Shops in walkable districts send small orders over the last kilometre by van or courier. They need a small wheeled delivery robot that carries one order along the pavement at walking pace. A shop assistant loads it. The customer unlocks it by phone and lifts the goods out with both hands, so the compartment must stay open by itself and must not trap fingers. It must stay locked on the way, and staff must be able to open it with a flat battery.

It works in rain and is also opened in rain. A remote operator must be able to see ahead and behind. Any bystander must be able to stop it. Drivers must notice it behind parked cars. Depots already have chargers for 36 V lithium packs (42 V when full).

The maker is a small robotics firm with its own assembly, electronics and test benches and a general machine shop. Local suppliers do welding, moulding, casting, sheet work, forming, printing, cutting and surface treatment.

| Target | Value |
|---|---|
| Yearly volume | 50 |
| Payload | 10 kg |
| Compartment | at least 25 litres; takes a parcel of 350 x 200 x 220 mm |
| Top speed | 6 km/h |
| Run time | 6 h at 80 W average draw |
| Slope | climbs 1 in 5 loaded; stands on it without power, wet or dry |
| Upstand at dropped kerbs | 25 mm |
| Turning on the spot | within a 900 mm circle |
| Length, width | at most 850 mm, 550 mm |
| Height of body | at most 600 mm |
| Tip of visibility marker | 1,100 to 1,400 mm above ground |
| Ground clearance | at least 80 mm |
| Empty mass | at most 32 kg, for a lift by two people |

**Design reasoning**

**What the pavement asks**

At the limits the robot weighs 32 + 10 = 42 kg, or 412 N, which is 103 N a wheel on four wheels. A slope of 1 in 5 pulls it with 412 × 0.196 = 81 N. For a drop off a kerb I let one wheel take half the weight three times over, 620 N.

**Turning in 900 mm**

Steered wheels are the obvious choice. A 250 x 57 mm tyre that swivels sweeps a circle 256 mm across, so two side by side fill 513 of the 550 mm allowed, and only 37 mm is left between them for the body. Six wheels on bogies would climb real kerbs, but 25 mm doesn't need them. I take four fixed wheels that steer by skidding, 340 mm apart along the body and 386 mm across. The farthest point from the middle is the end of the hinge, at 389 mm, so the robot turns in 780 mm.

The price is scrub. At a grip of 0.8, a turn on the spot needs at most 0.8 × 103 N × 170/193 × 0.125 m = 9.1 N m a wheel.

**A motor in each wheel**

Climbing, with 3% rolling resistance, takes 93 N, or 2.9 N m a wheel. The upstand takes up to 103 N × 75 mm = 7.7 N m. Gearmotors inside the body would do it, but each adds gears and takes up room in the body. A 10 inch tyre on a 165 mm seat has room for a 133 x 14 mm stator. At 13 kPa of gap shear that gives 5 N m without gears, and the bought motor is rated at 12 N m peak. At 127 rpm the tyre runs at 6 km/h.

The axle stands still, so the motor's 6 mm lead leaves through its 8 mm bore. It is 42CrMo4, turned and ground. The kerb load acts 48 mm outside its clamp: 30 N m on about 300 mm³ is 100 MPa. Two 6203 bearings carry the wheel, one in the rim and one in the motor cover.

Rim and cover are sand-cast in A356, because 200 of each a year justify a pattern but not a die. Casting asks for draft on ribs and lugs, and for machined seats. The tyre's outer flange is a separate ring, so a tyre is changed without opening the motor.

Each wheel also holds a bought spring-applied brake of 5 N m. Together they hold 4 × 5 / 0.125 = 160 N. The lower pair alone holds 80 of the 81 N, so the lightly loaded upper pair has almost nothing to do.

**A frame without welds**

A welded frame would have to be straightened and machined before the axles lie true. I screw sawn 6063 profile together instead: 30 mm rails and cross members, 20 mm posts and top members. A 2 mm floor plate, laser-cut in one pass, gives all four milled axle blocks one plane. The slots take trays, latch and deck without more drilling. Two sheet trays brace the posts crosswise and carry the computer, converters and switchgear.

**A skin for fifty a year**

One vacuum-formed shell 375 mm high would lose 20 mm a side to a 3° draft. Two laser-cut ASA sheets, 2.5 mm thick and bent hot round 60 mm corners, keep the sides upright. Their brackets are bonded while floor and deck hold them, so they take up the shell's tolerances. Tub, lid, arch liners and wheel discs are vacuum-formed; housings with bosses and undercuts are sintered in PA12.

**A lid that stays up and stays shut**

A gas spring would need room in the bay and could throw the lid open. Two friction cartridges of 1.8 N m serve as hinge pins. The 1.6 kg lid, with its centre about 0.33 m from the hinge, weighs 5.1 N m, so 3.6 N m holds it above about 45°. The hinge barrel fills the front seam and leaves 1.5 mm at every angle. Two webbing straps stop the lid at 95°. A push of 35 N m pulls each with 35 / 0.097 / 2 = 180 N.

The latch is a standard servo with a stainless claw. The hook is an arc about its pivot, so pulling on the lid doesn't turn the servo. Drawing the lid onto its gasket takes 28 N × 10 mm per radian, with friction about 0.5 N m, against 0.66 N m rated and 2 N m peak. Turned on to 160°, the claw's cam lifts the lid 15 mm at the latch for the fingers. Without power, staff unscrew a plug in the floor with a security key and pull a cord.

The gasket sits on the lid, so the open deck sheds rain over its edges. A pan under the latch's slot drains through the floor.

**Power, stopping and cables**

Ten lithium cells in series suit the 42 V chargers. 36 V × 14 Ah = 504 Wh, which lasts 6.3 h at 80 W. The pack lies low, on a hatch in the floor.

Two stop buttons and a watchdog are in series with the coil of the drivers' contactor. Any one of them cuts the drive and lets the brakes close, while the computer and modem stay on. Each end has a stereo camera and an ultrasonic sensor. Motor leads plug into sealed sockets in the floor. The 36 V cables to the front run along the right side, signals and lamp wires along the left.

**Building and opening it**

Frame, floor and axle blocks come first, then trays, latch and harness. The shell is lowered on, and the finished wheels slide into their blocks. Deck, tub and lid follow, then the battery from below and the mast. For service, four security screws free the tub, which uncovers the main and branch fuses.

**Check against the brief**

- Payload 10 kg: to be tested. Compartment: met, about 31 litres. The parcel fits, but it must sit to the rear, because the slack lid straps hang into the front of the bay.
- Speed: 6 km/h at the motor's rated 127 rpm, without margin; its speed on a nearly empty pack has to be worked out. Run time: 6.3 h with a new pack, a thin margin that 5% of ageing uses up, so it needs a larger pack; to be tested.
- Slope: met by calculation, 2.9 of 5 N m climbing and 160 N of brake against 81 N. Wet grip is to be tested.
- Upstand: to be tested. It takes 7.7 of 12 N m with the load spread evenly, but the axles are unsprung, so on rough paving a wheel can lift and leave its load to the others. With 206 N on one wheel it takes 15 N m, so the others must push with 35 N.
- Turning: the circle is met, 780 mm. The scrub takes up to 9.1 of the 12 N m peak, well above the 5 N m rating, so repeated turns under load are to be tested for heat.
- Length 728 mm, width 459 mm over the hub caps, body 510 mm high, mast tip 1,272 mm, clearance 100 mm: all met. That drivers notice the 155 x 110 mm pennant isn't shown: its muted green must become a fluorescent colour.
- Mass: the budget is 25 kg, but the pieces add up to nearer 29 kg. That is inside the limit; to be weighed.
- Charger: met at 42 V, up to the socket's 5 A, if the depots' plugs fit, which is to be asked. Views ahead and behind: a stereo camera at each end, about 400 mm up; the field of view has yet to be worked out.
- Opening: staying open is met in still air; wind is to be tested. The lid stays up above about 45° and sinks shut below that; the closing force on fingers is to be tested. A finger also fits the latch's 28 x 36 mm slot, where the claw turns back under the open lid: it needs a guard. With the lid open and the robot empty, a push of about 35 N at the lid's top edge tips it over on the level, and a clearly lighter one does when it faces down a 1 in 5 slope. Standing safely with the lid open is therefore missed. The straps need a link that lets go well below the lighter push, so that the lid swings on over the front and the robot stays standing. Its release has to be tested, against wind too, and the lid's far edge may then strike the pavement or someone in front. Still to be worked out are the force at which the link lets go, above the wind's pull and below that of the lighter push, and what catches the lid afterwards.
- Locking and opening without power: provided; resistance to force is to be tested. Unlocking by phone: modem and servo are there, the software isn't shown yet.
- Stopping by a bystander: to be tested; people who can't stoop need a higher button as well. There are two buttons in series, 315 mm up: one near the front of the left side, and one near the rear of the right side, clear of the mast socket. With one alone, someone on the other side would have to reach over the robot.
- Rain: to be tested. The doubts are the light squeeze of tub seal and gasket, and the washers under the ultrasonic sensors and headlamps, only 1.5 mm wide. The tub has no drain, so rain that falls in while the lid is open stays there until it is wiped out: it needs one, through the floor.
- Also to be tested: the light press of the bearings' outer rings, which relies on retaining compound, and the post screws, which clamp the posts down over the rails' open slots.
- Volume: met; no piece needs a hard mould.

The model that follows still has plain straps, and lacks the larger pack, fluorescent pennant, latch guard, higher stop button and tub drain. This holds up its release.

design.py (build123d, millimetres) builds the pieces and their assembly, and ends with product, the parts list, where each made piece names the folder of its shop programs. Its other words: bodies: what moves as one, the first standing still; joins: how the copies of a body hold; joints: a tree, each at 0 in the pose drawn; after: joints that move first; holds_by: the pair that keeps a setting, or hand, or load; stops: copies that meet at the end of a range; rolls: how it runs on the floor; cables: drawn only; order: each copy with the way it comes from, and how far; show: about six seconds of the product at work; along: threaded on before the wire is fixed; slings: cloth or cord fast to two bodies; bends: pressed aside as the other moves; carries: the load of its use; yearly: how many are made in a year; spec: the ratings, loads, sizes and flows of such a product; drives: what moves each axis; tools: tool points with their payload. Part 1 of 4:

FILE: design.py
"""Four-wheel pavement delivery robot. x runs toward the green (front) end, y to the left, z up."""
import functools
import math

from build123d import *


# ---- Body
BODY_L, BODY_W, CORNER_R = 710, 360, 60
SKIRT_Z, RIM_Z = 100, 477  # lower edge of the shell, and the deck's underside
RIM_TAPE_T, SHELL_TOP = 2, RIM_Z - 1.5  # foam tape between shell and deck
SKIN = 2.5  # shell sheet
SEAM_X = 148  # the front shell begins here
ARCH_R, ARCH_Z, ARCH_DEPTH = 136, 130, 26
LINER_WALL, LINER_FLANGE, LINER_SLOT, LINER_R, LINER_DRAFT = 1.6, 15, 44, 6, 4
LAP_W, LAP_Z0, LAP_Z1 = 40, 286, 472  # strip behind the seam
LIGHT_W, LIGHT_H, LIGHT_R, LIGHT_Z = 212, 17, 3, 429
SLOT_W, SLOT_H, SLOT_R, SLOT_Z = 212, 32, 9, 397
LENS_D, LENS_Y, BUTTON_Y = 16, 41, 74
SONAR_D, SONAR_HOLE, SONAR_Z = 12, 12.3, 360
FRONT_SONAR_Z = 338
VISOR_H, VISOR_R, VISOR_Z, VISOR_WRAP, VISOR_T = 90, 22, 406, 80, 3  # the wrap is in degrees round each corner
FRONT_PLATE_W, LAMP_D, LAMP_Y = 178, 16, 71
LAMP_HOLE, LENS_HOLE, VISOR_LENS_HOLE = 16.3, 16.6, 20  # each lamp and lens looks out through a hole of its own
STOP_X, STOP_Z, STOP_HOLE = 279, 315, 22.3  # 22 mm stop buttons: front left and, clear of the mast, rear right
WASHER_T, WASHER_FITTED = 1, 0.8  # rubber washers under the heads of buttons, socket and sonars
HOUSING_T, CAMERA_BOSS, CAMERA_SCREW_Y = 3, 5, 22
TROUGH_DEPTH, LIGHT_SCREW_Y = 14, 108
ANTENNA_X, ANTENNA_Z, ANTENNA_W = 299, 459, 38
BRACKET_W, BRACKET_LEG, BRACKET_FOOT, BRACKET_NUT = 30, 26, 22, 13  # shell brackets
BRACKET_HOLE, SEAL_WASHER = 7, (12, 5.3, 1.2)  # lets a bracket slide 1 mm each way, to meet the shell
SHEET = 2  # all 5052 sheet, bent at a radius of one thickness
EDGE_BREAK = 0.4  # chamfer on the cut edges of deck and hatch that a hand meets

# ---- Mast
MAST_X, MAST_OUT, MAST_D, MAST_TOP = 245, 13, 6, 1272
SOCKET_Z0, SOCKET_H, SOCKET_BORE = 263, 92, 50
SOCKET_ROWS = [(0, 3, 3), (10, 7, 11), (28, 10, 18), (55, 11, 22), (80, 10.5, 22), (SOCKET_H, 8, 20)]  # height, half width, stand-off
SOCKET_SCREWS = (30, 72)
PENNANT_H, PENNANT_L, CLOTH, SLEEVE_WRAP = 110, 155, 0.5, 300
SLEEVE_R = MAST_D / 2 + 0.05

# ---- Deck, tub and lid
DECK_Z = RIM_Z + SHEET
LID_Z, LID_H, LID_SKIRT, LID_STEP, LID_WALL = 485, 23.4, 15.4, 9, 2.2  # the heights are from the skirt's edge, which stands on the liner
LID_LINER_T, LID_CORE_T, LID_CORE_INSET, GLUE_LINE = 1.5, 21, 22, 0.1
LINER_TOP = LID_Z + LID_LINER_T
CELLS_X, CELL_PITCH, CELL_RIB, END_CELL_X, END_CELL = -50, (120, 145), 18, 222, (180, 130)  # openings in the core
LATCH_CELL_AT, LATCH_CELL = (-272, 96), (70, 76)
GASKET_IN, GASKET_W, GASKET_T = 2, 7, 8  # hollow closed-cell EPDM on the lid, so that rain runs off the open deck; 25 N/m when it is squeezed to 6: 28 N at the latch
TUB_L, TUB_W, TUB_R, TUB_H, TUB_WALL, TUB_FLANGE = 460, 298, 40, 254, 2, 9
SPACER_WASHER, LOW_HEAD = (12, 5.3, 1.5), (10, 1.5)  # seals the deck under tub and strap bars; their security screws stay 1 mm under the shut lid
TUB_DRAFT, TUB_SEAL_W, TUB_SEAL_T, TUB_Z = 3, 6, 2, DECK_Z + SPACER_WASHER[2]  # its flange lies on foam tape
TUB_EAR_W, TUB_EAR_END, TUB_SCREW_Y = 110, 259, 45  # an ear at each end is screwed to the frame: the tub is the cover of the electrics
COLLAR_W, COLLAR_T = 5, 5  # rubber round the striker's slot
BUFFER_D, BUFFERS_X, BUFFER_Y = 11, (-330, 300), 125  # under the lid's corners, 1 mm under the shut lid
DRAIN_BORE, PAN_DRAIN = 6, (-336, -38)  # the latch's pan drains through the floor
SPOUT_D, BARB_D, SPOUT_L, SPOUT_FLANGE_D, SPOUT_FLANGE_T, HOSE_D, HOSE_BORE = 8.3, 8.9, 14, 16, 2, 10, 8
TIE_W, TIE_T, TIE_AT = 2.5, 1, 6  # a cable tie holds each end of the hose behind its barb
BARREL_D, BARREL_GAP, LEAF_T, LEAF_DEPTH, LEAF_CORE = 14, 1, 2.5, 22, 5.5  # hinge profile; its barrel fills the seam of the front face at every angle
HINGE_X, HINGE_Z, LID_OPEN = BODY_L / 2 + BARREL_GAP + BARREL_D / 2, (DECK_Z + LID_Z) / 2, 95
HINGE_W, LID_LEAF_L, LEAF_PLAY, DECK_LEAF_SCREW_Y = BODY_W - 2 * CORNER_R, 40, 0.5, 55
CARTRIDGE_D, CARTRIDGE_SHAFT_D, CARTRIDGE_SHAFT_L, KNURL = 10, 6, 20, 0.04  # two friction cartridges of 1.8 N m are its pins; the lid's weight is 5.1 N m
BAR_L, BAR_W, BAR_PITCH, LID_BAR_X = 38, 12, 26, 142  # the check straps bear the push on the open lid that tips the robot, 35 N m, with 180 N each
WEBBING_W, WEBBING_T, WEBBING_EYE, WEBBING_R, WEBBING_DROP_X, BUCKLE = 12, 0.8, 10.5, 8, 218, (5, 18, 14)
BACKING_L, BACKING_W, BACKING_T = 44, 40, 3  # over the striker
BEAM_W, BEAM_H, BEAM_WALL, BEAM_X, BEAM_L, BEAM_BEVEL, BEAM_ACCESS = 40, 20, 1.5, 340, 210, 45, 10  # tubes in the lid that carry hinge and check straps
WINDOW_X, RADIO_WINDOW = ANTENNA_X - 6, (52, 68)  # the antenna's view of the sky through the deck
LATCH_X, LATCH_Z, CLAW_T, CLAW_BORE = -302, 440, 3, 5.1
LATCH_FREE, LATCH_LIFT = 50, 160  # the claw waits at the first angle, and lifts the lid for the fingers at the second
CAM_R, CAM_FROM, CAM_DWELL, LIFT = 17, 55, 12, 15  # its cam, which rises from that angle of the claw on
HOOK_R, HOOK_W, HORN_PCD = 25.1, 7, 14
CORD_R, CORD_ANGLE, RELEASE_AT, RELEASE_D = 27, 146, (-336, 38), 16  # without power, a cord from a plug in the floor pulls the claw open
RAMP, RAMP_FROM, RAMP_TO, LATCH_SET = 5, 86, 58, 1  # the gasket holds the lid 2 mm short of shut if it was pushed, 3.5 if it sank, and the ramp gathers 5; slots set the latch's height
STRIKER_W, STRIKER_FOOT, STRIKER_LEG, STRIKER_BAR, STRIKER_WINDOW, STRIKER_SCREW = 30, 18, 26, 6, (11, 7), 11.5
STRIKER_TIP_W, STRIKER_TAPER, STRIKER_PITCH = 14, 19, 15
STRIKER_SLOT_X, STRIKER_SLOT = LATCH_X + 7, (28, STRIKER_W + 6)  # the striker's foot and screws dip into it
PAN_X, PAN_W, PAN_TOP, PAN_H, PAN_WALL, PAN_OUTLET = -18, 48, -41, 9, 2, (-8, -14)  # catches what falls through that slot; measured from the claw's pivot
SERVO_Y, SERVO_EARS = -18.1, [(x, y) for x in (-34.85, 14.65) for y in (-5, 5)]  # standard 40 x 20 servo
LATCH_SCREWS_Y, REED_X, REED_Y = (-30, 24), -274, 38

# ---- Wheels; z runs outward along the axle from the middle of the tyre, x points down
WHEELBASE, TRACK, TYRE_D, TYRE_W = 340, 386, 250, 57
AXLE_Z = TYRE_D / 2
DISC_D, DISC_FACE, DISC_WALL, HUB_CAP_D = 196, 33.5, 1.9, 75
CAP_PLAY, CAP_CATCH, CAP_NOTCH, CAP_PAD = 0.5, 0.8, (11, 3), (20, 7)  # a foam pad takes up the play under the cap's skirt, which is notched over the screws
DISC_SEAT, DISC_HOLE, DISC_PCD, HOOK_OUT, NOTCH_W = 24, 48.4, 62, 31.5, 13
SEAT_D, SEAT_W, FLANGE_D, FLANGE_T = 165, 40, 181, 2.5  # divided 6.5 inch rim
TYRE_RING_BORE, LUG_D, LUG_ANGLE = 158, 11, 30  # its outer flange is a ring on six lugs, so that the tyre comes off a shut motor
WELL_D, WELL_Z0, WELL_Z1 = 151, -13, 13
WEB_Z, WEB_T, RIM_RECESS_D, RIM_BOSS_D, RIM_BOSS_Z = 13, 3, 157, 48, 30
RING_D, RING_W, RING_STOP_D, MAGNETS, MAGNET_T = 146, 15, 141, 30, 2  # magnet ring
STATOR_D, STATOR_BORE, STACK, TEETH = 133, 92, 14, 27
BEARING_D, BEARING_OD, BEARING_W = 17, 40, 12  # 6203 with C3 play
SHIM_T, END_PLAY, RELIEF_D, RELIEF = 1, 0.05, 33, 0.3  # the shim is chosen for this play; room for the inner ring under the rim's boss
SEAL_OD, SEAL_W = 30, 7  # shaft seal 17 x 30 x 7
COVER_PCD, COVER_SCREWS, SPIGOT_L, SPIGOT_BORE = 157, 6, 5.5, 139
COVER_BOSS_D, COVER_BOSS_Z, COVER_NOSE_D, COVER_END = 48, -35, 38, -40
GROOVE_D, GROOVE_W, GROOVE_Z, CORD = 143.7, 2, -18.5, 1.5  # O-ring
AXLE_D, AXLE_FLAT, AXLE_END, AXLE_STEP, AXLE_BORE = 16, 6.5, -90, -48, 8
TIP_BORE, TIP_BORE_L = 10, 28  # lightens the axle's outer end
COLLAR_D, HUB_BORE, HUB_Z, HUB_D = 24, 22, -9, 34
KEY_W, KEY_L, KEY_DEPTH, KEYWAY_DEPTH = 6, 14, 3.5, 2.8  # DIN 6885 A 6 x 6 x 14
STATOR_KEY_W, STATOR_KEY_L, STATOR_KEY_DEPTH, STATOR_KEYWAY = 3, 10, 1.8, 1.4  # DIN 6885 A 3 x 3 x 10 clocks the stator to the Hall latches within 0.05 degrees
EXIT_Z, EXIT_L, EXIT_W = -14.5, 9, 7  # the leads leave the axle here
CARRIER_LIP_D, CARRIER_END, CARRIER_WEB, CARRIER_POCKET_D = 96, 9, 4, 86
VENT_D, VENT_R, VENTS = 18, 30, (95, 145, 215, 265)
BRAKE_L, BRAKE_BORE, BRAKE_THROAT, BRAKE_PCD, BRAKE_THREAD = 17, 47, 56, 72, 6  # slim brake in the carrier's pocket of each wheel
BRAKE_DISC_D, BRAKE_DISC_BORE, BRAKE_DISC_Z, BRAKE_DISC_T, BRAKE_PIN_PCD = 74, 41, 12.5, 2.5, 49.5  # three dowels in the rim drive its disc
DOWEL_D, DOWEL_L, DOWEL_SEAT, DOWEL_HOLE, BRAKE_PIN_DEPTH = 4, 10, 3.98, 4.2, 5.5  # pressed into the seat, and free in the hole
SENSOR_R0, SENSOR_R1, SENSOR_HALF, SENSOR_SCREW_R, SENSOR_SCREW_ANGLE, SENSOR_SPACER = 30, 68.5, 46, 37, 32, 5
ENCODER_R = 47
HALLS, HALL_R, HALL_Z, HALL_SIZE, HALL_PITCH, HALL_HOLE = (-40, 0, 40), 65.6, -5, (1.5, 4, 3), 1.27, 0.75  # in three slots of the stator, 240 electrical degrees apart
PCB = 1.6

# ---- Frame
FLOOR_Z, PLATE_T, PLATE_GAP, TAPE_T = 148, 2, 2.25, 3  # foam tape on the plate's edge shuts the gap to the shell
PLATE_Z = FLOOR_Z - PLATE_T
RAIL, RAIL_L, RAIL_Y = 30, 520, 130
POST, POST_X = 20, 250
GROOVES = {RAIL: (8.2, 2.1, 17, 3.2, 9.5, 6.8), POST: (6.2, 1.6, 11, 1.8, 6.1, 4.2)}  # T-slots 8 and 6: opening, lip, width, side, depth, core hole
HEAD_HOLE = 9  # lets a post's screw through the lips, to bear on the floor of the slot
VOID, VOID_AT = 3.4, 11.8  # corner hollows of the rail
RAIL_TOP = FLOOR_Z + RAIL
POST_H, CROSS_L, TOP_L = RIM_Z - RAIL_TOP, 2 * RAIL_Y - RAIL, 2 * RAIL_Y - POST
CORE_THREAD, KEY_HOLE = 20, {RAIL: 7, POST: 5}  # a screw in a profile's core has its head in the next one's slot, and is tightened through a hole
ANGLE, ANGLE_T, ANGLE_HOLE = 30, 3, 18  # corner brackets
BLOCK_L, BLOCK_W, BLOCK_BODY, BLOCK_DROP, BLOCK_EAR, BLOCK_SCREW_X = 70, 40, 40, 5.5, 9, 28  # axle clamps
CAP_T, CAP_PITCH_X, CAP_PITCH_Y = 8, 28, 20  # four M6 at 3 N m press the flat with 10 kN
BLOCK_DOWEL_Y = -11  # two dowels set each wheel's toe
BLOCK_Y = TRACK / 2 + AXLE_STEP
BAY_L, BAY_W, BAY_R, HATCH_L, HATCH_W = 296, 156, 6, 310, 172
HATCH_GAP, HATCH_TAPE_W, HATCH_TAPE_OUT = 2, 5, 1  # spacers leave this gap, in which foam tape on the hatch is squeezed by a third
HATCH_Z = PLATE_Z - HATCH_GAP
HATCH_EAR, HATCH_LIP_X, HATCH_LIP_W, HATCH_LIP_H = (30, 204), 160, 140, 12  # a lip stiffens each end
KEYHOLE_D, KEYHOLE_SLIDE = 10.5, 9  # the hatch hangs on its loosened screws until it is slid forward
HATCH_SCREWS = [(x, y) for x in (-120, 0, 120) for y in (-93, 93)]
KEYHOLES = [(x - KEYHOLE_SLIDE, y) for x, y in HATCH_SCREWS]
BATTERY_L, BATTERY_W, BATTERY_H, PAD_T, PAD_FITTED = 270, 106, 68, 4, 3
PACK_SOCKET_X, PACK_SOCKET_Z, PACK_SOCKET, PACK_PLUG = -110, 50, (16, 8, 6), (26, 12, 14)  # one in each side, where the opening has room for the plug
STRAP_X, STRAP_W, STRAP_FOOT, STRAP_SCREW_Y = 70, 24, 74, 67
INLET_X, INLET_Y, INLET_D, OUTLET_L = 200, 45, 16, 20  # each motor is plugged into an M16 socket in the floor
BREATHER_X, BREATHER_D = 290, 12
FUSE_X, FUSE_SIZE, FUSE_COVER_H, FUSE_COVER_T = -226, (52, 22, 22), 33, 1.2  # on the floor, in reach when the tub is unscrewed
LANE_Y, LANE_Z, LANE_PITCH, CLIP_L = 111, 181.2, 4, 30  # cables lie side by side over the cross members
DRIVER_L, DRIVER_W, DRIVER_X, DRIVER_Y, STANDOFF = 96, 68, 274, 63, 10
CONTROL_L, CONTROL_W, CONTROL_AT = 120, 80, (52, 292)
LIGHT_BOARD_L, LIGHT_BOARD_W, BOARD_EDGE = 226, 20, 4.5
SPEAKER_X, SPEAKER_PITCH = -305, 60
TRAY_W, TRAY_Z, POWER_TRAY_H, COMPUTER_TRAY_H, TRAY_EDGE = 280, 182, 158, 88, 12
# Bought units on the trays: (y, z) of the middle, then length, width and height between their two ears
POWER_UNITS = {"Brake resistor": ((-78, 200), (50, 16, 16)), "Contactor": ((-78, 250), (44, 44, 40)), "Shunt regulator": ((5, 203), (50, 24, 18)),
               "Converter 12 V": ((-68, 308), (58, 44, 20))}
INNER_UNITS = {"Distribution block": ((10, 275), (104, 44, 26))}  # on the power tray's inner face: its fuses are in reach when the tub is unscrewed
COMPUTER_UNITS = {"Computer": ((-50, 226), (100, 80, 36)), "Modem": ((65, 226), (74, 62, 24)), "Converter 5 V": ((-50, 294), (34, 44, 20))}
TRAY_WINDOW_AT, TRAY_WINDOW = (18, 230), (86, 20)  # the block's leads pass the tray here
POWER_TRAY_HOLES = [((52, 313), (90, 26)), ((92, 218), (44, 44)), ((-15, 312), (20, 30))]  # lighten the trays
COMPUTER_TRAY_HOLES, CONVERTER_TAB = [((-50, 226), (90, 56)), ((65, 226), (64, 48))], (66, 60)
# Terminals in the faces of those units, and plugs on the boards
END_STUDS, CONTACTOR_STUDS, COIL_SOCKET = [(-16, 0), (16, 0)], [(-12, -10), (-12, 10)], (11, 11)
WAY_NAMES = ("5 V", "driver 2", "driver 3", "driver 0", "contactor out", "contactor in", "shunt", "driver 1", "precharge out", "precharge in", "pack", "12 V")
WAYS, WAY_MID, WAY_ROW, INLET_12, INLET_5, INLET_SHUNT = {name: 8 * (k - 5.5) for k, name in enumerate(WAY_NAMES)}, 14, 5, 22, 11, 17
COMPUTER_SOCKETS, MODEM_SOCKETS = [(x, y) for x in (-41, 41) for y in (-24, 0, 24)], [(-28, 0), (28, 18)]
DRIVER_PLUGS = {"motor": (-36, 0), "supply": (37, 0), "bus a": (27, -20), "bus b": (27, 20), "brake": (-39, 19.5)}
CONTROL_PLUGS = {"front bus": (-48, -22), "stop": (-48, -9), "front sonar": (-48, 4), "lamps": (-48, 17), "rear bus": (-30, -33), "speaker": (36, -33),
                 "coil": (52, -14), "right stop": (52, 0), "supply": (52, 14), "tail": (-30, 33), "reed": (-8, 33), "servo": (14, 33), "rear sonar": (36, 33), "precharge": (-15, -33)}
SENSOR_PADS, LIGHT_PLUG = (34, 0), (-82, 0)
EAR, EAR_T = 7, 2  # ear holes lie this far beyond a unit's ends
CLEAR = {3: 3.4, 4: 4.5, 5: 5.5, 6: 6.6}  # clearance holes
CLINCH = {3: (4.2, 6.3, 1.5), 4: (5.4, 7.9, 2), 5: (6.4, 8.7, 2)}  # self-clinching nuts: hole, body, height
PILOT = 2.3  # for 2.9 tapping screws

BOTH = (-1, 1)
UP, DOWN = (Align.CENTER, Align.CENTER, Align.MIN), (Align.CENTER, Align.CENTER, Align.MAX)


def polar(r, angle):
    return r * math.cos(math.radians(angle)), r * math.sin(math.radians(angle))


def grid(x, y):
    return [(i * x, j * y) for i in BOTH for j in BOTH]


def board_holes(length, width):
    return grid(length / 2 - BOARD_EDGE, width / 2 - BOARD_EDGE)


def ear_holes(units):
    return [(y + s * (size[0] / 2 + EAR), z) for (y, z), size in units.values() for s in BOTH]


SIDE_BRACKET_Y, END_BRACKET_X = BODY_W / 2 - SKIN - BRACKET_NUT, BODY_L / 2 - SKIN - BRACKET_NUT
LEAF_BRACKETS = [(END_BRACKET_X, s * DECK_LEAF_SCREW_Y) for s in BOTH]  # the deck's leaf is screwed to these two
PLAIN_BRACKETS = [(x, s * SIDE_BRACKET_Y) for x in (-210, 0, 210) for s in BOTH] + [(-END_BRACKET_X, 0)]
TOP_BRACKETS = PLAIN_BRACKETS + LEAF_BRACKETS
LOW_BRACKETS = [(0, s * SIDE_BRACKET_Y) for s in BOTH] + grid(END_BRACKET_X, 70)
DECK_SCREWS = grid(POST_X, 70)
RAIL_SCREWS, CROSS_SCREWS = [(0, s * RAIL_Y) for s in BOTH], grid(WHEELBASE / 2, 80)
BLOCK_SCREWS = [(x + s * BLOCK_SCREW_X, y) for x, y in grid(WHEELBASE / 2, RAIL_Y) for s in BOTH]
DRIVER_SCREWS = [(x + u, y + v) for x, y in grid(DRIVER_X, DRIVER_Y) for u, v in board_holes(DRIVER_L, DRIVER_W)]
FLOOR_UNIT_SCREWS = [(x + s * half, 0) for x, half in ((SPEAKER_X, SPEAKER_PITCH / 2), (FUSE_X, FUSE_SIZE[0] / 2 + EAR)) for s in BOTH]
DECK_LEAF_L, BEAM_Y = HINGE_W - 2 * (LID_LEAF_L + LEAF_PLAY), (HINGE_W - LID_LEAF_L) / 2
CORD_EYE, CAM_TOP = polar(CORD_R, CORD_ANGLE), LID_Z - STRIKER_LEG - LATCH_Z + LIFT
BACKING_X = LATCH_X - SHEET / 2 + STRIKER_SCREW
STRIKER_SCREWS = [(BACKING_X, s * STRIKER_PITCH / 2) for s in BOTH]
LID_SCREWS, LID_BAR_SCREWS, DECK_BAR_SCREWS = ([(x, j * BEAM_Y + i * BAR_PITCH / 2) for j in BOTH for i in BOTH] for x in (END_BRACKET_X, LID_BAR_X, POST_X))
TUB_SCREWS = grid(POST_X, TUB_SCREW_Y)
DECK_BAR_Z, LID_BAR_Z = DECK_Z + SPACER_WASHER[2], LID_Z - SPACER_WASHER[2] - SHEET  # the bars' undersides
SENSOR_SCREWS = [polar(SENSOR_SCREW_R, s * SENSOR_SCREW_ANGLE) for s in BOTH]
BRAKE_SCREWS = [polar(BRAKE_PCD / 2, a) for a in (60, 180, 300)]
SENSOR_Z = HUB_Z - SENSOR_SPACER - PCB
HALL_PLACES = [Rot(0, 0, a) * Pos(HALL_R, 0, 0) for a in HALLS]
BLOCK_DOWELS = [(x + s * BLOCK_SCREW_X, y) for x, y in grid(WHEELBASE / 2, BLOCK_Y - BLOCK_W / 2 + BLOCK_DOWEL_Y) for s in BOTH]


# ---------------------------------------------------------------- Shell

def plan(inset=0.0):
    """The body's outline seen from above."""
    with BuildSketch(mode=Mode.PRIVATE) as outline:
        RectangleRounded(BODY_L - 2 * inset, BODY_W - 2 * inset, CORNER_R - inset)
    return outline.sketch


def arch(radius, below):
    """A half round on straight sides."""
    with BuildSketch(mode=Mode.PRIVATE) as outline:
        with BuildLine():
            Polyline((-radius, 0), (-radius, -below), (radius, -below), (radius, 0))
            ThreePointArc((radius, 0), (0, radius), (-radius, 0))
        make_face()
    return outline.sketch


@functools.cache
def shell_band():
    """Both shells as one band, with the four arches; its origin is on the floor."""
    with BuildPart() as band:
        with BuildSketch(Plane.XY.offset(SKIRT_Z)):
            add(plan())
            add(plan(SKIN), mode=Mode.SUBTRACT)
        extrude(amount=SHELL_TOP - SKIRT_Z)
        with BuildSketch(Plane.XZ):
            with Locations(*[(s * WHEELBASE / 2, ARCH_Z) for s in BOTH]):
                add(arch(ARCH_R, ARCH_Z))
        extrude(amount=BODY_W, both=True, mode=Mode.SUBTRACT)
    return band.part


def make_rear_shell():
    with BuildPart() as shell:
        add(shell_band())
        split(bisect_by=Plane.YZ.offset(SEAM_X), keep=Keep.BOTTOM)
        with BuildSketch(Plane.YZ.offset(-BODY_L / 2)):
            with Locations((0, LIGHT_Z)):
                RectangleRounded(LIGHT_W, LIGHT_H, LIGHT_R)
            with Locations((0, SLOT_Z)):
                RectangleRounded(SLOT_W, SLOT_H, SLOT_R)
            with Locations((0, SONAR_Z)):
                Circle(SONAR_HOLE / 2)
        extrude(amount=SKIN, mode=Mode.SUBTRACT)
        with BuildSketch(Plane.XZ):
            with Locations((-STOP_X, STOP_Z)):
                Circle(STOP_HOLE / 2)
        extrude(amount=BODY_W, mode=Mode.SUBTRACT)
    return shell.part


def front_holes(lens):
    """For both headlamps and both lenses."""
    with BuildSketch(mode=Mode.PRIVATE) as holes:
        for y, d in ((LAMP_Y, LAMP_HOLE), (LENS_Y, lens)):
            with Locations(*[(s * y, 0) for s in BOTH]):
                Circle(d / 2)
    return holes.sketch


def make_front_shell():
    with BuildPart() as shell:
        add(shell_band())
        split(bisect_by=Plane.YZ.offset(SEAM_X), keep=Keep.TOP)
        with BuildSketch(Plane.YZ.offset(BODY_L / 2)):
            with Locations((0, VISOR_Z)):
                add(front_holes(LENS_HOLE))
            with Locations((0, FRONT_SONAR_Z)):
                Circle(SONAR_HOLE / 2)
        extrude(amount=-SKIN, mode=Mode.SUBTRACT)
        with BuildSketch(Plane.XZ):
            with Locations(*[(MAST_X, SOCKET_Z0 + z) for z in SOCKET_SCREWS]):
                Circle(CLEAR[5] / 2)
        extrude(amount=BODY_W, mode=Mode.SUBTRACT)
        with BuildSketch(Plane.XZ):
            with Locations((STOP_X, STOP_Z)):
                Circle(STOP_HOLE / 2)
        extrude(amount=-BODY_W, mode=Mode.SUBTRACT)
    return shell.part


def make_lap_strip():
    with BuildPart() as strip:
        with BuildSketch():
            RectangleRounded(LAP_W, LAP_Z1 - LAP_Z0, 4)
        extrude(amount=SKIN)
    return strip.part


@functools.cache
def liner_form(wall):
    """All that lies on the wheel's side of an arch liner, or of its back with wall. z points into the body, +x to the nearer end."""
    straight, over = BODY_L / 2 - CORNER_R - WHEELBASE / 2, ARCH_R + 2 * LINER_FLANGE
    bend = CORNER_R - SKIN - wall
    tip = (over, CORNER_R - math.sqrt(bend ** 2 - (over - straight) ** 2))
    with BuildPart() as form:
        with BuildSketch():
            add(arch(ARCH_R + wall, 2 * (ARCH_Z - SKIRT_Z)))
        extrude(amount=ARCH_DEPTH + wall, taper=LINER_DRAFT)
        fillet(form.edges().group_by(Axis.Z)[-1].sort_by(Axis.Y)[1:], LINER_R + wall)
        with BuildSketch(Plane.XZ.offset(-over)):
            with BuildLine():
                Polyline(tip, (over, -10), (-over, -10), (-over, SKIN + wall), (straight, SKIN + wall))
                TangentArc((straight, SKIN + wall), tip, tangent=(1, 0))  # the flange follows the body's corner
            make_face()
        extrude(amount=over + 3 * (ARCH_Z - SKIRT_Z))
    return form.part


def liner_outline():
    with BuildSketch(mode=Mode.PRIVATE) as outline:
        add(arch(ARCH_R + LINER_FLANGE, ARCH_Z - SKIRT_Z))
        with Locations((0, AXLE_Z - ARCH_Z)):
            add(arch(LINER_SLOT / 2, ARCH_Z), mode=Mode.SUBTRACT)  # the shell lifts off over the axles
    return outline.sketch


def make_arch_liner():
    with BuildPart() as liner:
        add(liner_form(LINER_WALL))
        add(liner_form(0), mode=Mode.SUBTRACT)
        extrude(liner_outline(), amount=2 * ARCH_DEPTH, dir=(0, 0, 1), mode=Mode.INTERSECT)
    return liner.part


def make_arch_liner_mirrored():
    with BuildPart() as liner:
        add(make_arch_liner())
        mirror(about=Plane.YZ, mode=Mode.REPLACE)
    return liner.part


def bent_angle(foot, leg, width):
    """An L of sheet: the foot lies on z = 0 along +x, the leg stands at x = 0."""
    with BuildPart(mode=Mode.PRIVATE) as angle:
        with BuildSketch(Plane.XZ) as section:
            Polygon((0, 0), (foot, 0), (foot, SHEET), (SHEET, SHEET), (SHEET, leg), (0, leg), align=None)
            fillet(section.vertices().sort_by_distance((SHEET, SHEET, 0))[0], SHEET)
            fillet(section.vertices().sort_by_distance((0, 0, 0))[0], 2 * SHEET)
        extrude(amount=width / 2, both=True)
    return angle.part


def make_shell_bracket():
    with BuildPart() as bracket:
        add(bent_angle(BRACKET_FOOT, BRACKET_LEG, BRACKET_W))
        with Locations((BRACKET_NUT, 0, 0)):
            Hole(CLINCH[5][0] / 2)
    return bracket.part


def camera_seat():
    """Two bosses that a stereo camera is screwed to; z is the depth behind the shell's face."""
    with BuildPart(mode=Mode.PRIVATE) as seat:
        with Locations(*[(s * CAMERA_SCREW_Y, 0, SKIN + HOUSING_T) for s in BOTH]):
            Cylinder(4, CAMERA_BOSS, align=UP)
    return seat.part


def camera_holes():
    with BuildPart(mode=Mode.PRIVATE) as holes:
        with Locations(*[(s * LENS_Y, 0, 0) for s in BOTH]):
            Cylinder(LENS_HOLE / 2, SKIN + HOUSING_T, align=UP)
        with Locations(*[(s * CAMERA_SCREW_Y, 0, SKIN + HOUSING_T + CAMERA_BOSS) for s in BOTH]):
            Cylinder(PILOT / 2, HOUSING_T + CAMERA_BOSS, align=DOWN)  # through boss and plate
    return holes.part


def make_rear_housing():
    """The black bezel in the camera slot, and the trough behind the tail lens."""
    rise = LIGHT_Z - SLOT_Z
    with BuildPart() as housing:
        with BuildSketch(Plane.XY.offset(SKIN)):
            with Locations((0, 13)):
                RectangleRounded(SLOT_W + 20, 70, 6)
        extrude(amount=HOUSING_T)
        with BuildSketch():
            RectangleRounded(SLOT_W - 0.8, SLOT_H - 0.8, SLOT_R - 0.4)
        extrude(amount=SKIN)
        with BuildSketch(Plane.XY.offset(SKIN)):
            with Locations((0, rise)):
                RectangleRounded(LIGHT_BOARD_L, LIGHT_BOARD_W, 3)
        extrude(amount=TROUGH_DEPTH - SKIN)
        with BuildSketch():
            with Locations((0, rise)):
                RectangleRounded(LIGHT_W - 6, LIGHT_H - 4, 2)
            with Locations((BUTTON_Y, 0)):
                Circle(19.3 / 2)  # 19 mm push button
            with Locations((-BUTTON_Y, 0)):
                Circle(LAMP_HOLE / 2)  # 16 mm charge socket
        extrude(amount=TROUGH_DEPTH, mode=Mode.SUBTRACT)
        with Locations(*[(s * LIGHT_SCREW_Y, rise, TROUGH_DEPTH) for s in BOTH]):
            Hole(PILOT / 2, 9)
        add(camera_seat())
        add(camera_holes(), mode=Mode.SUBTRACT)
    return housing.part


def make_front_housing():
    """Carries the front camera, both headlamps and, on a shelf, the satellite antenna."""
    shelf, near, far = ANTENNA_Z - VISOR_Z, BODY_L / 2 - ANTENNA_X - ANTENNA_W / 2, BODY_L / 2 - ANTENNA_X + ANTENNA_W / 2
    with BuildPart() as housing:
        with BuildSketch(Plane.XY.offset(SKIN)):
            with Locations((0, 9)):
                RectangleRounded(FRONT_PLATE_W, 62, 6)
            with Locations(*[(s * LAMP_Y, 0) for s in BOTH]):
                Circle(LAMP_HOLE / 2, mode=Mode.SUBTRACT)
        extrude(amount=HOUSING_T)
        with BuildSketch(*[Plane.YZ.offset(s * (ANTENNA_W + HOUSING_T) / 2) for s in BOTH]):
            Polygon((20, SKIN), (40, SKIN), (shelf, near), (shelf, far), (shelf - 6, far), align=None)
        extrude(amount=HOUSING_T / 2, both=True)
        with Locations((0, shelf - HOUSING_T / 2, (near + far) / 2)):
            Box(ANTENNA_W, HOUSING_T, ANTENNA_W)
        add(camera_seat())
        add(camera_holes(), mode=Mode.SUBTRACT)
    return housing.part


def make_tail_lens():
    with BuildPart() as lens:
        with BuildSketch():
            RectangleRounded(LIGHT_W - 0.4, LIGHT_H - 0.4, LIGHT_R - 0.2)
        extrude(amount=SKIN)
    return lens.part


def make_visor():
    """Wraps round both front corners; x = 0 is the shell's face."""
    straight = BODY_W / 2 - CORNER_R
    with BuildPart() as visor:
        with BuildSketch(Plane.XZ.offset(-straight)) as section:
            Rectangle(VISOR_T, VISOR_H, align=(Align.MIN, Align.CENTER))
        extrude(amount=straight)
        revolve(section.sketch, Axis((-CORNER_R, straight, 0), (0, 0, 1)), VISOR_WRAP)
        with BuildSketch(Plane((-CORNER_R, straight, 0), x_dir=(*polar(1, VISOR_WRAP + 90), 0), z_dir=(*polar(1, VISOR_WRAP), 0))):  # its round corners
            Rectangle(2 * VISOR_R, VISOR_H)
            RectangleRounded(4 * VISOR_R, VISOR_H, VISOR_R, align=(Align.MAX, Align.CENTER), mode=Mode.SUBTRACT)
        extrude(amount=2 * CORNER_R, mode=Mode.SUBTRACT)
        mirror(about=Plane.XZ)
        with BuildSketch(Plane.YZ):
            add(front_holes(VISOR_LENS_HOLE))
        extrude(amount=VISOR_T, mode=Mode.SUBTRACT)
    return visor.part


def make_mast_socket():
    """y = 0 lies on the shell."""
    with BuildPart() as socket:
        for z, half, out in SOCKET_ROWS:
            with BuildSketch(Plane.XY.offset(z)):
                Ellipse(half, out + 0.01)
        loft()
        split(bisect_by=Plane.XZ, keep=Keep.TOP)
        with Locations((0, -MAST_OUT, SOCKET_H)):
            Hole(MAST_D / 2 + 0.1, SOCKET_BORE)
        with BuildSketch(Plane.XZ):
            with Locations(*[(0, z) for z in SOCKET_SCREWS]):
                Circle(3)  # for M5 heat-set inserts
        extrude(amount=8.2, mode=Mode.SUBTRACT)
    return socket.part


def make_pennant():
    """A triangle whose hem is rolled round the mast."""
    with BuildPart() as pennant:
        with BuildSketch(Plane.XZ.offset(SLEEVE_R)):
            Polygon((0, -PENNANT_H / 2), (0, PENNANT_H / 2), (-PENNANT_L, 1), (-PENNANT_L, -1), align=None)
        extrude(amount=CLOTH)
        revolve(pennant.faces().sort_by(Axis.X)[-1], Axis.Z, SLEEVE_WRAP)
    return pennant.part


# ---------------------------------------------------------------- Deck, tub, lid, hinges and latch

def deck_outline():
    with BuildSketch(mode=Mode.PRIVATE) as outline:
        add(plan())
        RectangleRounded(TUB_L + 2, TUB_W + 2, TUB_R + 1, mode=Mode.SUBTRACT)
        with Locations((STRIKER_SLOT_X, 0)):
            RectangleRounded(*STRIKER_SLOT, 3, mode=Mode.SUBTRACT)
        with Locations((WINDOW_X, 0)):
            RectangleRounded(*RADIO_WINDOW, 8, mode=Mode.SUBTRACT)
        for places, d in ((TOP_BRACKETS, BRACKET_HOLE), (DECK_SCREWS + TUB_SCREWS + DECK_BAR_SCREWS, CLEAR[5])):
            with Locations(*places):
                Circle(d / 2, mode=Mode.SUBTRACT)
    return outline.sketch


def handled_edges(face):
    """The deck's rim and the tub's opening: the two contours that a hand meets."""
    return face.outer_wire(), face.inner_wires().sort_by(SortBy.LENGTH)[-1]


def make_deck():
    with BuildPart() as deck:
        extrude(deck_outline(), amount=SHEET, dir=(0, 0, 1))
        chamfer([edge for face in deck.faces().filter_by(Plane.XY) for wire in handled_edges(face) for edge in wire.edges()], EDGE_BREAK)
    return deck.part


def make_latch_collar():
    """A dam round the striker's slot."""
    with BuildPart() as dam:
        with BuildSketch():
            RectangleRounded(*[size + 2 * COLLAR_W for size in STRIKER_SLOT], 2 + COLLAR_W)
            RectangleRounded(*STRIKER_SLOT, 2, mode=Mode.SUBTRACT)
        extrude(amount=COLLAR_T)
    return dam.part


def make_drain_spout():
    """Its flange is bonded under the floor, with the barbed nipple up; the nipple's root is on z = 0."""
    with BuildPart() as spout:
        revolve(turned((DRAIN_BORE, -SPOUT_FLANGE_T), (SPOUT_FLANGE_D, -SPOUT_FLANGE_T), (SPOUT_FLANGE_D, 0), (SPOUT_D, 0), (SPOUT_D, SPOUT_L - 4), (BARB_D, SPOUT_L - 4),
                       (HOSE_BORE - 0.2, SPOUT_L), (DRAIN_BORE, SPOUT_L)), Axis.Z)
    return spout.part


def make_antenna_window():
    """Keeps rain off the computer while the lid is open."""
    with BuildPart() as window:
        with BuildSketch():
            RectangleRounded(*[size + 8 for size in RADIO_WINDOW], 12)
        extrude(amount=LID_LINER_T)
    return window.part


@functools.cache
def tub_form(wall):
    """The tub's outside, or its inside with wall; z = 0 is the underside of its flange."""
    with BuildPart() as form:
        with BuildSketch(Plane.XY.offset(wall)):
            RectangleRounded(TUB_L - 2 * wall, TUB_W - 2 * wall, TUB_R - wall)
        extrude(amount=-TUB_H, taper=TUB_DRAFT)
        fillet(form.edges().group_by(Axis.Z)[0], 18 - wall)
        with Locations((0, 0, wall)):
            Box(TUB_L + 200, TUB_W + 200, 10, align=UP)
        fillet(form.faces().filter_by(Plane.XY).sort_by(Axis.Z)[1].inner_wires()[0].edges(), 2 + wall)
    return form.part


def tub_outline():
    """The flange, with an ear at each end."""
    with BuildSketch(mode=Mode.PRIVATE) as outline:
        RectangleRounded(TUB_L + 2 * TUB_FLANGE, TUB_W + 2 * TUB_FLANGE, TUB_R + TUB_FLANGE)
        Rectangle(2 * TUB_EAR_END, TUB_EAR_W)
        fillet(outline.vertices().filter_by(lambda v: abs(v.Y) < TUB_EAR_W / 2 + 1), 6)
    return outline.sketch


def make_tub():
    with BuildPart() as tub:
        add(tub_form(0))
        add(tub_form(TUB_WALL), mode=Mode.SUBTRACT)
        with BuildSketch(Plane.XY.offset(TUB_WALL)):
            add(tub_outline())
            with Locations(*TUB_SCREWS):
                Circle(CLEAR[5] / 2, mode=Mode.SUBTRACT)
        extrude(amount=-2 * TUB_H, mode=Mode.INTERSECT)
    return tub.part


@functools.cache
def lid_form(wall):
    """The lid's outside, or its inside with wall: a skirt with a round shoulder, and a raised top."""
    with BuildPart() as form:
        extrude(plan(wall), amount=LID_SKIRT - wall, taper=3)
        fillet(form.edges().group_by(Axis.Z)[-1], 6 - wall)
        extrude(Plane.XY.offset(LID_SKIRT - wall) * plan(LID_STEP + wall / 2), amount=LID_H - LID_SKIRT, taper=35)
        fillet(form.edges().group_by(Axis.Z)[-1], 10 - wall)
        fillet(form.faces().filter_by(Plane.XY).sort_by(Axis.Z)[1].inner_wires()[0].edges(), 3 + wall)
    return form.part


def make_lid():
    with BuildPart() as lid:
        add(lid_form(0))
        add(lid_form(LID_WALL), mode=Mode.SUBTRACT)
    return lid.part


def make_lid_liner():
    """The skirt's edge is bonded on its face, so no fit depends on the lid's shrinkage."""
    with BuildPart() as liner:
        with BuildSketch():
            add(plan())
            with Locations(*STRIKER_SCREWS, *LID_SCREWS, *LID_BAR_SCREWS):
                Circle(CLEAR[5] / 2, mode=Mode.SUBTRACT)
        extrude(amount=LID_LINER_T)
    return liner.part


def make_lid_core():
    """A grid of foam between liner and lid, which stiffens them."""
    with BuildPart() as core:
        with BuildSketch():
            add(plan(LID_CORE_INSET))
            with Locations((BACKING_X, 0)):
                RectangleRounded(BACKING_L + 2, BACKING_W + 2, 4, mode=Mode.SUBTRACT)
            with Locations(*[(BEAM_X - BEAM_L - 1, s * BEAM_Y) for s in BOTH]):
                Rectangle(2 * BEAM_L, BEAM_W + 1, align=(Align.MIN, Align.CENTER), mode=Mode.SUBTRACT)
            with Locations((REED_X, REED_Y)):
                Circle(8, mode=Mode.SUBTRACT)
            with Locations((CELLS_X, 0)), GridLocations(*CELL_PITCH, 3, 2):
                RectangleRounded(*[pitch - CELL_RIB for pitch in CELL_PITCH], 10, mode=Mode.SUBTRACT)
            with Locations((END_CELL_X, 0)):
                RectangleRounded(*END_CELL, 10, mode=Mode.SUBTRACT)
            with Locations(*[(LATCH_CELL_AT[0], s * LATCH_CELL_AT[1]) for s in BOTH]):
                RectangleRounded(*LATCH_CELL, 20, mode=Mode.SUBTRACT)
        extrude(amount=LID_CORE_T)
    return core.part


def make_backing_plate():
    with BuildPart() as plate:
        with BuildSketch():
            RectangleRounded(BACKING_L, BACKING_W, 4)
            with Locations(*[(0, s * STRIKER_PITCH / 2) for s in BOTH]):
                Circle(CLINCH[5][0] / 2, mode=Mode.SUBTRACT)
        extrude(amount=BACKING_T)
    return plate.part


BEAM_LEAF_HOLES, BEAM_BAR_HOLES = ([(s * BAR_PITCH / 2, BEAM_X - x) for s in BOTH] for x in (END_BRACKET_X, LID_BAR_X))


def make_lid_beam():
    """z runs from the hinge's end into the lid, and y points up. Four nuts are pressed into the lower wall: two past the bevel, and two through the upper wall."""
    with BuildPart() as beam:
        with BuildSketch(Plane.XY.offset(-BEAM_H)):
            Rectangle(BEAM_W, BEAM_H)
            offset(amount=-BEAM_WALL, mode=Mode.SUBTRACT)
        extrude(amount=BEAM_H + BEAM_L)
        split(bisect_by=Plane.XY.rotated((BEAM_BEVEL, 0, 0)), keep=Keep.TOP)
        for holes, y, d in ((BEAM_LEAF_HOLES + BEAM_BAR_HOLES, -1, CLINCH[5][0]), (BEAM_BAR_HOLES, 1, BEAM_ACCESS)):
            with Locations(*[Location((x, y * BEAM_H / 2, z), (-90 * y, 0, 0)) for x, z in holes]):
                Hole(d / 2, BEAM_H / 4)
    return beam.part


LEAF_FACE, LEAF_HOLE_X = DECK_Z - HINGE_Z, END_BRACKET_X - HINGE_X


def leaf_outline():
    """The hinge profile about its barrel; the leaf points to -x, and is screwed down on its lower face."""
    with BuildSketch(mode=Mode.PRIVATE) as outline:
        Circle(BARREL_D / 2)
        with Locations((0, LEAF_FACE)):
            Rectangle(HINGE_X - BODY_L / 2 + LEAF_DEPTH, LEAF_T, align=(Align.MAX, Align.MIN))
        fillet(outline.vertices().filter_by(lambda v: -BARREL_D < v.X < 0), 1)
        Circle(LEAF_CORE / 2, mode=Mode.SUBTRACT)
    return outline.sketch


def leaf(length, pitch):
    """A length of it, about its middle, with two screw holes."""
    with BuildPart(mode=Mode.PRIVATE) as bar:
        extrude(leaf_outline(), amount=length / 2, both=True)
        with Locations(*[Location((LEAF_HOLE_X, 0, s * pitch / 2), (90, 0, 0)) for s in BOTH]):
            Hole(CLEAR[5] / 2)
    return bar.part


def make_deck_leaf():
    with BuildPart() as part:
        add(leaf(DECK_LEAF_L, 2 * DECK_LEAF_SCREW_Y))
        with Locations(*[(0, 0, s * DECK_LEAF_L / 2) for s in BOTH]):
            Cylinder(CARTRIDGE_SHAFT_D / 2, 2 * (CARTRIDGE_SHAFT_L + 1), mode=Mode.SUBTRACT)  # 6 H7 for the cartridges' knurled shafts
    return part.part


def make_lid_leaf():
    with BuildPart() as part:
        add(leaf(LID_LEAF_L, BAR_PITCH))
        Hole(CARTRIDGE_D / 2)  # 10 H7 for a cartridge's knurled body
    return part.part


def make_strap_bar():
    """Stands on two washers, so that a check strap can be threaded round it."""
    with BuildPart() as bar:
        with BuildSketch():
            RectangleRounded(BAR_W, BAR_L, 4)
            with Locations(*[(0, s * BAR_PITCH / 2) for s in BOTH]):
                Circle(CLEAR[5] / 2, mode=Mode.SUBTRACT)
        extrude(amount=SHEET)
    return bar.part


def make_striker():
    with BuildPart() as striker:
        add(bent_angle(STRIKER_FOOT, STRIKER_LEG, STRIKER_W))
        with Locations(*[(STRIKER_SCREW, s * STRIKER_PITCH / 2, 0) for s in BOTH]):
            Hole(CLEAR[5] / 2)
        with BuildSketch(Plane.YZ):
            with Locations((0, STRIKER_LEG - STRIKER_BAR - STRIKER_WINDOW[0] / 2)):
                RectangleRounded(*STRIKER_WINDOW[::-1], 1)
            Polygon((STRIKER_W / 2, STRIKER_LEG - STRIKER_TAPER), (STRIKER_W / 2, STRIKER_LEG), (STRIKER_TIP_W / 2, STRIKER_LEG), align=None)
            mirror(about=Plane.YZ)
        extrude(amount=SHEET, mode=Mode.SUBTRACT)
    return striker.part


def make_claw():
    """The hook is an arc about the pivot, so a pull on the lid doesn't turn the servo. The cam opposite it lifts the striker's tip, with 0.3 N m."""
    outer, foot, top = HOOK_R + HOOK_W, 90 - CAM_FROM, 90 - LATCH_LIFT
    heel = polar(outer, CORD_ANGLE + 8)
    with BuildPart() as claw:
        with BuildSketch() as outline:
            with BuildLine():
                Line(polar(HOOK_R + RAMP, RAMP_TO), polar(outer, RAMP_TO + 1))
                RadiusArc(polar(outer, RAMP_TO + 1), heel, -outer)
                Polyline(heel, (-9, -3), (0, 0), polar(HOOK_R, 104))
                RadiusArc(polar(HOOK_R, 104), polar(HOOK_R, RAMP_FROM), HOOK_R)
                Line(polar(HOOK_R, RAMP_FROM), polar(HOOK_R + RAMP, RAMP_TO))  # the lead-in draws the lid down, with 0.5 N m
            make_face()
            with BuildLine():
                ThreePointArc(polar(CAM_R, foot), polar((CAM_R + CAM_TOP) / 2, (foot + top) / 2), polar(CAM_TOP, top))
                RadiusArc(polar(CAM_TOP, top), polar(CAM_TOP, top - CAM_DWELL), CAM_TOP)
                Polyline(polar(CAM_TOP, top - CAM_DWELL), (-9, -3), polar(CAM_R, foot))
            make_face()
            Circle(CAM_R)
            fillet([outline.vertices().sort_by_distance((*p, 0))[0] for p in (polar(HOOK_R, 104), heel, polar(CAM_TOP, top - CAM_DWELL))], 2)
            fillet(outline.vertices().sort_by_distance((*polar(outer, RAMP_TO + 1), 0))[0], 1)
            with PolarLocations(HORN_PCD / 2, 2):
                Circle(CLEAR[3] / 2, mode=Mode.SUBTRACT)
            with Locations(CORD_EYE):
                Circle(CLEAR[3] / 2, mode=Mode.SUBTRACT)  # for the release cord
        extrude(amount=CLAW_T)
        Hole(CLAW_BORE / 2)  # runs on a 5 mm dowel
    return claw.part

def make_latch_housing():
    """The origin is the claw's pivot; the back is screwed to the rear top member."""
    back, top, wall = -POST_X - POST / 2 - LATCH_X, RIM_Z - LATCH_Z - 1, SERVO_Y + 2.5
    with BuildPart() as housing:
        with BuildSketch(Plane.YZ.offset(back)):
            Polygon((-40, top), (-40, 14), (-PAN_W / 2, -4), (-PAN_W / 2, PAN_TOP), (PAN_W / 2, PAN_TOP), (PAN_W / 2, -9), (46, 14), (46, top), align=None)
            with Locations(*[(y, RIM_Z - POST / 2 - LATCH_Z) for y in LATCH_SCREWS_Y]):
                SlotCenterToCenter(2 * LATCH_SET, CLEAR[5], rotation=90, mode=Mode.SUBTRACT)
        extrude(amount=-5)
        with BuildSketch(Plane.XZ.offset(-wall)):  # the servo's wall
            Polygon((back, top), (22, top), (19, 20), (-15, 20), (-15, PAN_TOP), (back, PAN_TOP), align=None)
            with Locations((0, -10.1)):
                Rectangle(20.6, 41, mode=Mode.SUBTRACT)
            with Locations(*[(y, x) for x, y in SERVO_EARS]):
                Circle(PILOT / 2, mode=Mode.SUBTRACT)
        extrude(amount=-7)
        with BuildSketch(Plane.XZ.offset(-4)):  # the dowel's wall
            Polygon((back, top), (22, top), (19, 13), (-9, 9), (-9, -9), (back, -12), align=None)
            Circle(2.6, mode=Mode.SUBTRACT)  # the dowel is glued in, with the claw on it
        extrude(amount=-14)
        with Locations((REED_X - LATCH_X, REED_Y, top)):
            with Locations((3, 0, 0)):
                Box(18, 12, 18, align=DOWN)
            Hole(3.1, 18)  # for the reed switch
        with BuildSketch(Plane.XY.offset(PAN_TOP)):  # the pan
            with Locations((PAN_X, 0)):
                Rectangle(back - PAN_X, PAN_W, align=(Align.MIN, Align.CENTER))
        extrude(amount=-PAN_H)
        with BuildSketch(Plane.XY.offset(PAN_TOP)):
            with Locations((PAN_X + PAN_WALL, 0)):
                RectangleRounded(back - 5 - PAN_X - PAN_WALL, PAN_W - 2 * PAN_WALL, 2, align=(Align.MIN, Align.CENTER))
        extrude(amount=PAN_WALL - PAN_H, mode=Mode.SUBTRACT)
        with Locations(Location((*PAN_OUTLET, PAN_TOP - PAN_H), (180, 0, 0))):
            add(make_drain_spout())
            Cylinder(DRAIN_BORE / 2, PAN_WALL, align=DOWN, mode=Mode.SUBTRACT)
    return housing.part


# ---------------------------------------------------------------- Hub motor and wheel

def turned(*points):
    """A half section of (diameter, z) points, ready to revolve about z."""
    with BuildSketch(Plane.XZ, mode=Mode.PRIVATE) as section:
        with BuildLine():
            Polyline(*[(d / 2, z) for d, z in points], close=True)
        make_face()
    return section.sketch


AXLE_TIP, HUB_END = WEB_Z + BEARING_W - 0.5, WEB_Z - SHIM_T - END_PLAY
TIGHT_D, FLOAT_D = BEARING_D + 0.01, BEARING_D - 0.01  # the inner bearing is pressed on; the outer one slides on, up to the shim
CLAMP_D, HUB_SEAT_D = AXLE_D - 0.02, HUB_BORE + 0.03
AXLE_OUTLINE = [(AXLE_D - 2, AXLE_END), (CLAMP_D, AXLE_END + 1), (CLAMP_D, AXLE_STEP), (TIGHT_D, AXLE_STEP + 1.5), (TIGHT_D, -SEAT_W / 2),
                (COLLAR_D, -SEAT_W / 2), (COLLAR_D, HUB_Z), (HUB_SEAT_D, HUB_Z), (HUB_SEAT_D, HUB_END - 1), (HUB_BORE - 0.6, HUB_END), (FLOAT_D, HUB_END),
                (FLOAT_D, AXLE_TIP - 0.5), (BEARING_D - 1, AXLE_TIP)]
BORE_END = EXIT_Z + EXIT_L / 2


def make_axle():
    with BuildPart() as axle:
        revolve(turned((0, BORE_END + 1.45), (AXLE_BORE, BORE_END), (AXLE_BORE, AXLE_END + 0.5), (AXLE_BORE + 1, AXLE_END), *AXLE_OUTLINE, (TIP_BORE, AXLE_TIP),
                       (TIP_BORE, AXLE_TIP - TIP_BORE_L), (0, AXLE_TIP - TIP_BORE_L - 1.8)), Axis.Z)
        with Locations((AXLE_FLAT, 0, AXLE_END)):
            Box(AXLE_D, AXLE_D, AXLE_STEP - AXLE_END, align=(Align.MIN, Align.CENTER, Align.MIN), mode=Mode.SUBTRACT)
        with BuildSketch(Plane.YZ.offset(HUB_BORE / 2 - KEY_DEPTH)):
            SlotOverall(KEY_L, KEY_W, rotation=90)
        extrude(amount=KEY_W, mode=Mode.SUBTRACT)
        with BuildSketch(Plane.YZ.offset(1)):
            with Locations((0, EXIT_Z)):
                SlotOverall(EXIT_L, EXIT_W, rotation=90)
        extrude(amount=COLLAR_D, mode=Mode.SUBTRACT)
    return axle.part


CARRIER_OUTLINE = [(STATOR_BORE - 1, HUB_Z), (STATOR_BORE - 0.05, HUB_Z + 0.5), (STATOR_BORE - 0.05, STACK / 2), (CARRIER_LIP_D, STACK / 2), (CARRIER_LIP_D, CARRIER_END)]


def make_stator_carrier():
    with BuildPart() as carrier:
        revolve(turned((HUB_BORE, CARRIER_END), (HUB_BORE, HUB_Z + 0.5), (HUB_BORE + 1, HUB_Z), *CARRIER_OUTLINE), Axis.Z)
        with BuildSketch(Plane.XY.offset(HUB_Z + CARRIER_WEB)):  # the pocket centres the brake
            Circle(CARRIER_POCKET_D / 2)
            Circle(HUB_D / 2, mode=Mode.SUBTRACT)
        extrude(amount=CARRIER_END - CARRIER_WEB - HUB_Z, mode=Mode.SUBTRACT)
        with Locations(*[polar(VENT_R, a) for a in VENTS]):
            Hole(VENT_D / 2)
        with Locations(*SENSOR_SCREWS):
            Hole(1.5)  # M3
        with Locations(*BRAKE_SCREWS):
            Hole(CLEAR[4] / 2)
        Box(HUB_BORE / 2 + KEYWAY_DEPTH, KEY_W, 2 * KEY_L, align=(Align.MIN, Align.CENTER, Align.CENTER), mode=Mode.SUBTRACT)
        with BuildSketch(Plane.YZ.offset(STATOR_KEY_DEPTH - STATOR_BORE / 2)):
            SlotOverall(STATOR_KEY_L, STATOR_KEY_W, rotation=90)
        extrude(amount=-STATOR_KEY_W, mode=Mode.SUBTRACT)
    return carrier.part


RIM_FACE, BEARING_SEAT_D = SEAT_W / 2 + FLANGE_T, BEARING_OD - 0.025  # 40 N7, tight to 84 C, and retaining compound: the outer rings turn under the load
RIM_BORE = [(RING_D + 1.05, -SEAT_W / 2), (RING_D + 0.05, 1 - SEAT_W / 2), (RING_D + 0.05, RING_W / 2), (RING_STOP_D, RING_W / 2), (RING_STOP_D, WEB_Z),
            (BEARING_OD + 1, WEB_Z), (BEARING_SEAT_D, WEB_Z + 0.5), (BEARING_SEAT_D, WEB_Z + BEARING_W), (RELIEF_D, WEB_Z + BEARING_W), (RELIEF_D, WEB_Z + BEARING_W + RELIEF)]
RIM_PILOT = [(RIM_BOSS_D - 2, RIM_BOSS_Z), (RIM_BOSS_D, RIM_BOSS_Z - 1), (RIM_BOSS_D, DISC_SEAT)]  # centres the disc
PAD_THREAD = 7.5


def rim_back():
    """The back of the web as cast: bearing boss, six ribs, six lugs for the tyre ring and three pads for the disc."""
    foot = WEB_Z + WEB_T
    with BuildPart(mode=Mode.PRIVATE) as back:
        with BuildSketch(Plane.XY.offset(foot)):
            Circle(RIM_BOSS_D / 2 + 2)
        extrude(amount=RIM_BOSS_Z + 1.5 - foot, taper=2)
        with BuildSketch(Plane.XY.offset(foot)):
            with PolarLocations((RIM_BOSS_D + RIM_RECESS_D) / 4, COVER_SCREWS, start_angle=LUG_ANGLE):
                Rectangle((RIM_RECESS_D - RIM_BOSS_D) / 2 + 4, 4.5)
        extrude(amount=3.5, taper=5)
        with BuildSketch(Plane.XY.offset(foot)):
            with PolarLocations(COVER_PCD / 2, COVER_SCREWS, start_angle=LUG_ANGLE):
                Circle(LUG_D / 2)
        extrude(amount=SEAT_W / 2 + 1.5 - foot, taper=3)
        with BuildSketch(Plane.XY.offset(foot)):
            with PolarLocations(DISC_PCD / 2 - 2, 3):
                SlotOverall(15, 11)
        extrude(amount=DISC_SEAT + 1.5 - foot, taper=2)
        with Locations((0, 0, foot)):
            Cylinder(FLANGE_D / 2, 1, align=DOWN)
        fillet(back.faces().filter_by(Plane.XY).sort_by(Axis.Z)[1].inner_wires()[0].edges(), 2)
        Cylinder(RIM_RECESS_D / 2 + 1.5, DISC_FACE, align=UP, mode=Mode.INTERSECT)
    return back.part


def make_rim():
    with BuildPart() as rim:
        revolve(turned((0, -SEAT_W / 2), (SEAT_D - 1, -SEAT_W / 2), (SEAT_D, 0.5 - SEAT_W / 2), (SEAT_D, WELL_Z0), (WELL_D, WELL_Z0), (WELL_D, WELL_Z1),
                       (SEAT_D, WELL_Z1), (SEAT_D, SEAT_W / 2 - 0.5), (SEAT_D - 1, SEAT_W / 2), (RIM_RECESS_D + 0.4, SEAT_W / 2),
                       (RIM_RECESS_D, WEB_Z + WEB_T), (0, WEB_Z + WEB_T)), Axis.Z)
        add(rim_back())
        revolve(turned((0, RIM_BOSS_Z), *RIM_PILOT, (HUB_CAP_D + 5, DISC_SEAT), (HUB_CAP_D + 5, SEAT_W / 2), (FLANGE_D, SEAT_W / 2), (FLANGE_D, DISC_FACE), (0, DISC_FACE)),
                Axis.Z, mode=Mode.SUBTRACT)
        revolve(turned((0, RIM_BORE[-1][1]), *RIM_BORE[::-1], (0, -SEAT_W / 2)), Axis.Z, mode=Mode.SUBTRACT)
        with Locations(Plane.XY.offset(WELL_Z0)), PolarLocations(COVER_PCD / 2, COVER_SCREWS):
            Cylinder(2, SEAT_W, align=DOWN, mode=Mode.SUBTRACT)  # M4 for the cover, through into the well
        with Locations(Plane.XY.offset(WELL_Z1)), PolarLocations(COVER_PCD / 2, COVER_SCREWS, start_angle=LUG_ANGLE):
            Cylinder(2, SEAT_W, align=UP, mode=Mode.SUBTRACT)  # M4 for the tyre ring, likewise
        with Locations(Plane.XY.offset(DISC_SEAT)), PolarLocations(DISC_PCD / 2, 3):
            Hole(2, PAD_THREAD)  # M4
            Hole(3.3 / 2, PAD_THREAD + 1.2)
        with Locations(Plane.XY.offset(WEB_Z)), PolarLocations(BRAKE_PIN_PCD / 2, 3):
            Cylinder(DOWEL_SEAT / 2, BRAKE_PIN_DEPTH + 1, align=UP, mode=Mode.SUBTRACT)
    return rim.part


def make_tyre_ring():
    with BuildPart() as flange:
        with BuildSketch():
            Circle(FLANGE_D / 2)
            Circle(TYRE_RING_BORE / 2, mode=Mode.SUBTRACT)
            with PolarLocations(COVER_PCD / 2, COVER_SCREWS, start_angle=LUG_ANGLE):
                Circle(LUG_D / 2)
                Circle(CLEAR[4] / 2, mode=Mode.SUBTRACT)
        extrude(amount=SHEET)
    return flange.part


SPIGOT_END = SPIGOT_L - SEAT_W / 2
COVER_BORE = [(SPIGOT_BORE, SPIGOT_END), (SPIGOT_BORE, -SEAT_W / 2), (BEARING_OD + 1, -SEAT_W / 2), (BEARING_SEAT_D, -SEAT_W / 2 - 0.5), (BEARING_SEAT_D, -SEAT_W / 2 - BEARING_W),
              (SEAL_OD, -SEAT_W / 2 - BEARING_W), (SEAL_OD, COVER_END + 0.8), (SEAL_OD + 0.6, COVER_END)]
COVER_BACK = [(COVER_NOSE_D, COVER_END), (COVER_NOSE_D, COVER_BOSS_Z), (COVER_BOSS_D, COVER_BOSS_Z), (COVER_BOSS_D, -RIM_FACE - 2), (COVER_BOSS_D + 4, -RIM_FACE), (FLANGE_D, -RIM_FACE)]


def make_motor_cover():
    """Closes the motor, holds the inner bearing and the seal, and is the rim's inner flange."""
    with BuildPart() as cover:
        revolve(turned(*COVER_BORE, *COVER_BACK, (FLANGE_D, -SEAT_W / 2), (RING_D, -SEAT_W / 2), (RING_D, GROOVE_Z), (GROOVE_D, GROOVE_Z), (GROOVE_D, GROOVE_Z + GROOVE_W),
                       (RING_D, GROOVE_Z + GROOVE_W), (RING_D, SPIGOT_END - 0.5), (RING_D - 1, SPIGOT_END)), Axis.Z)
        with PolarLocations(COVER_PCD / 2, COVER_SCREWS):
            Hole(CLEAR[4] / 2)
    return cover.part
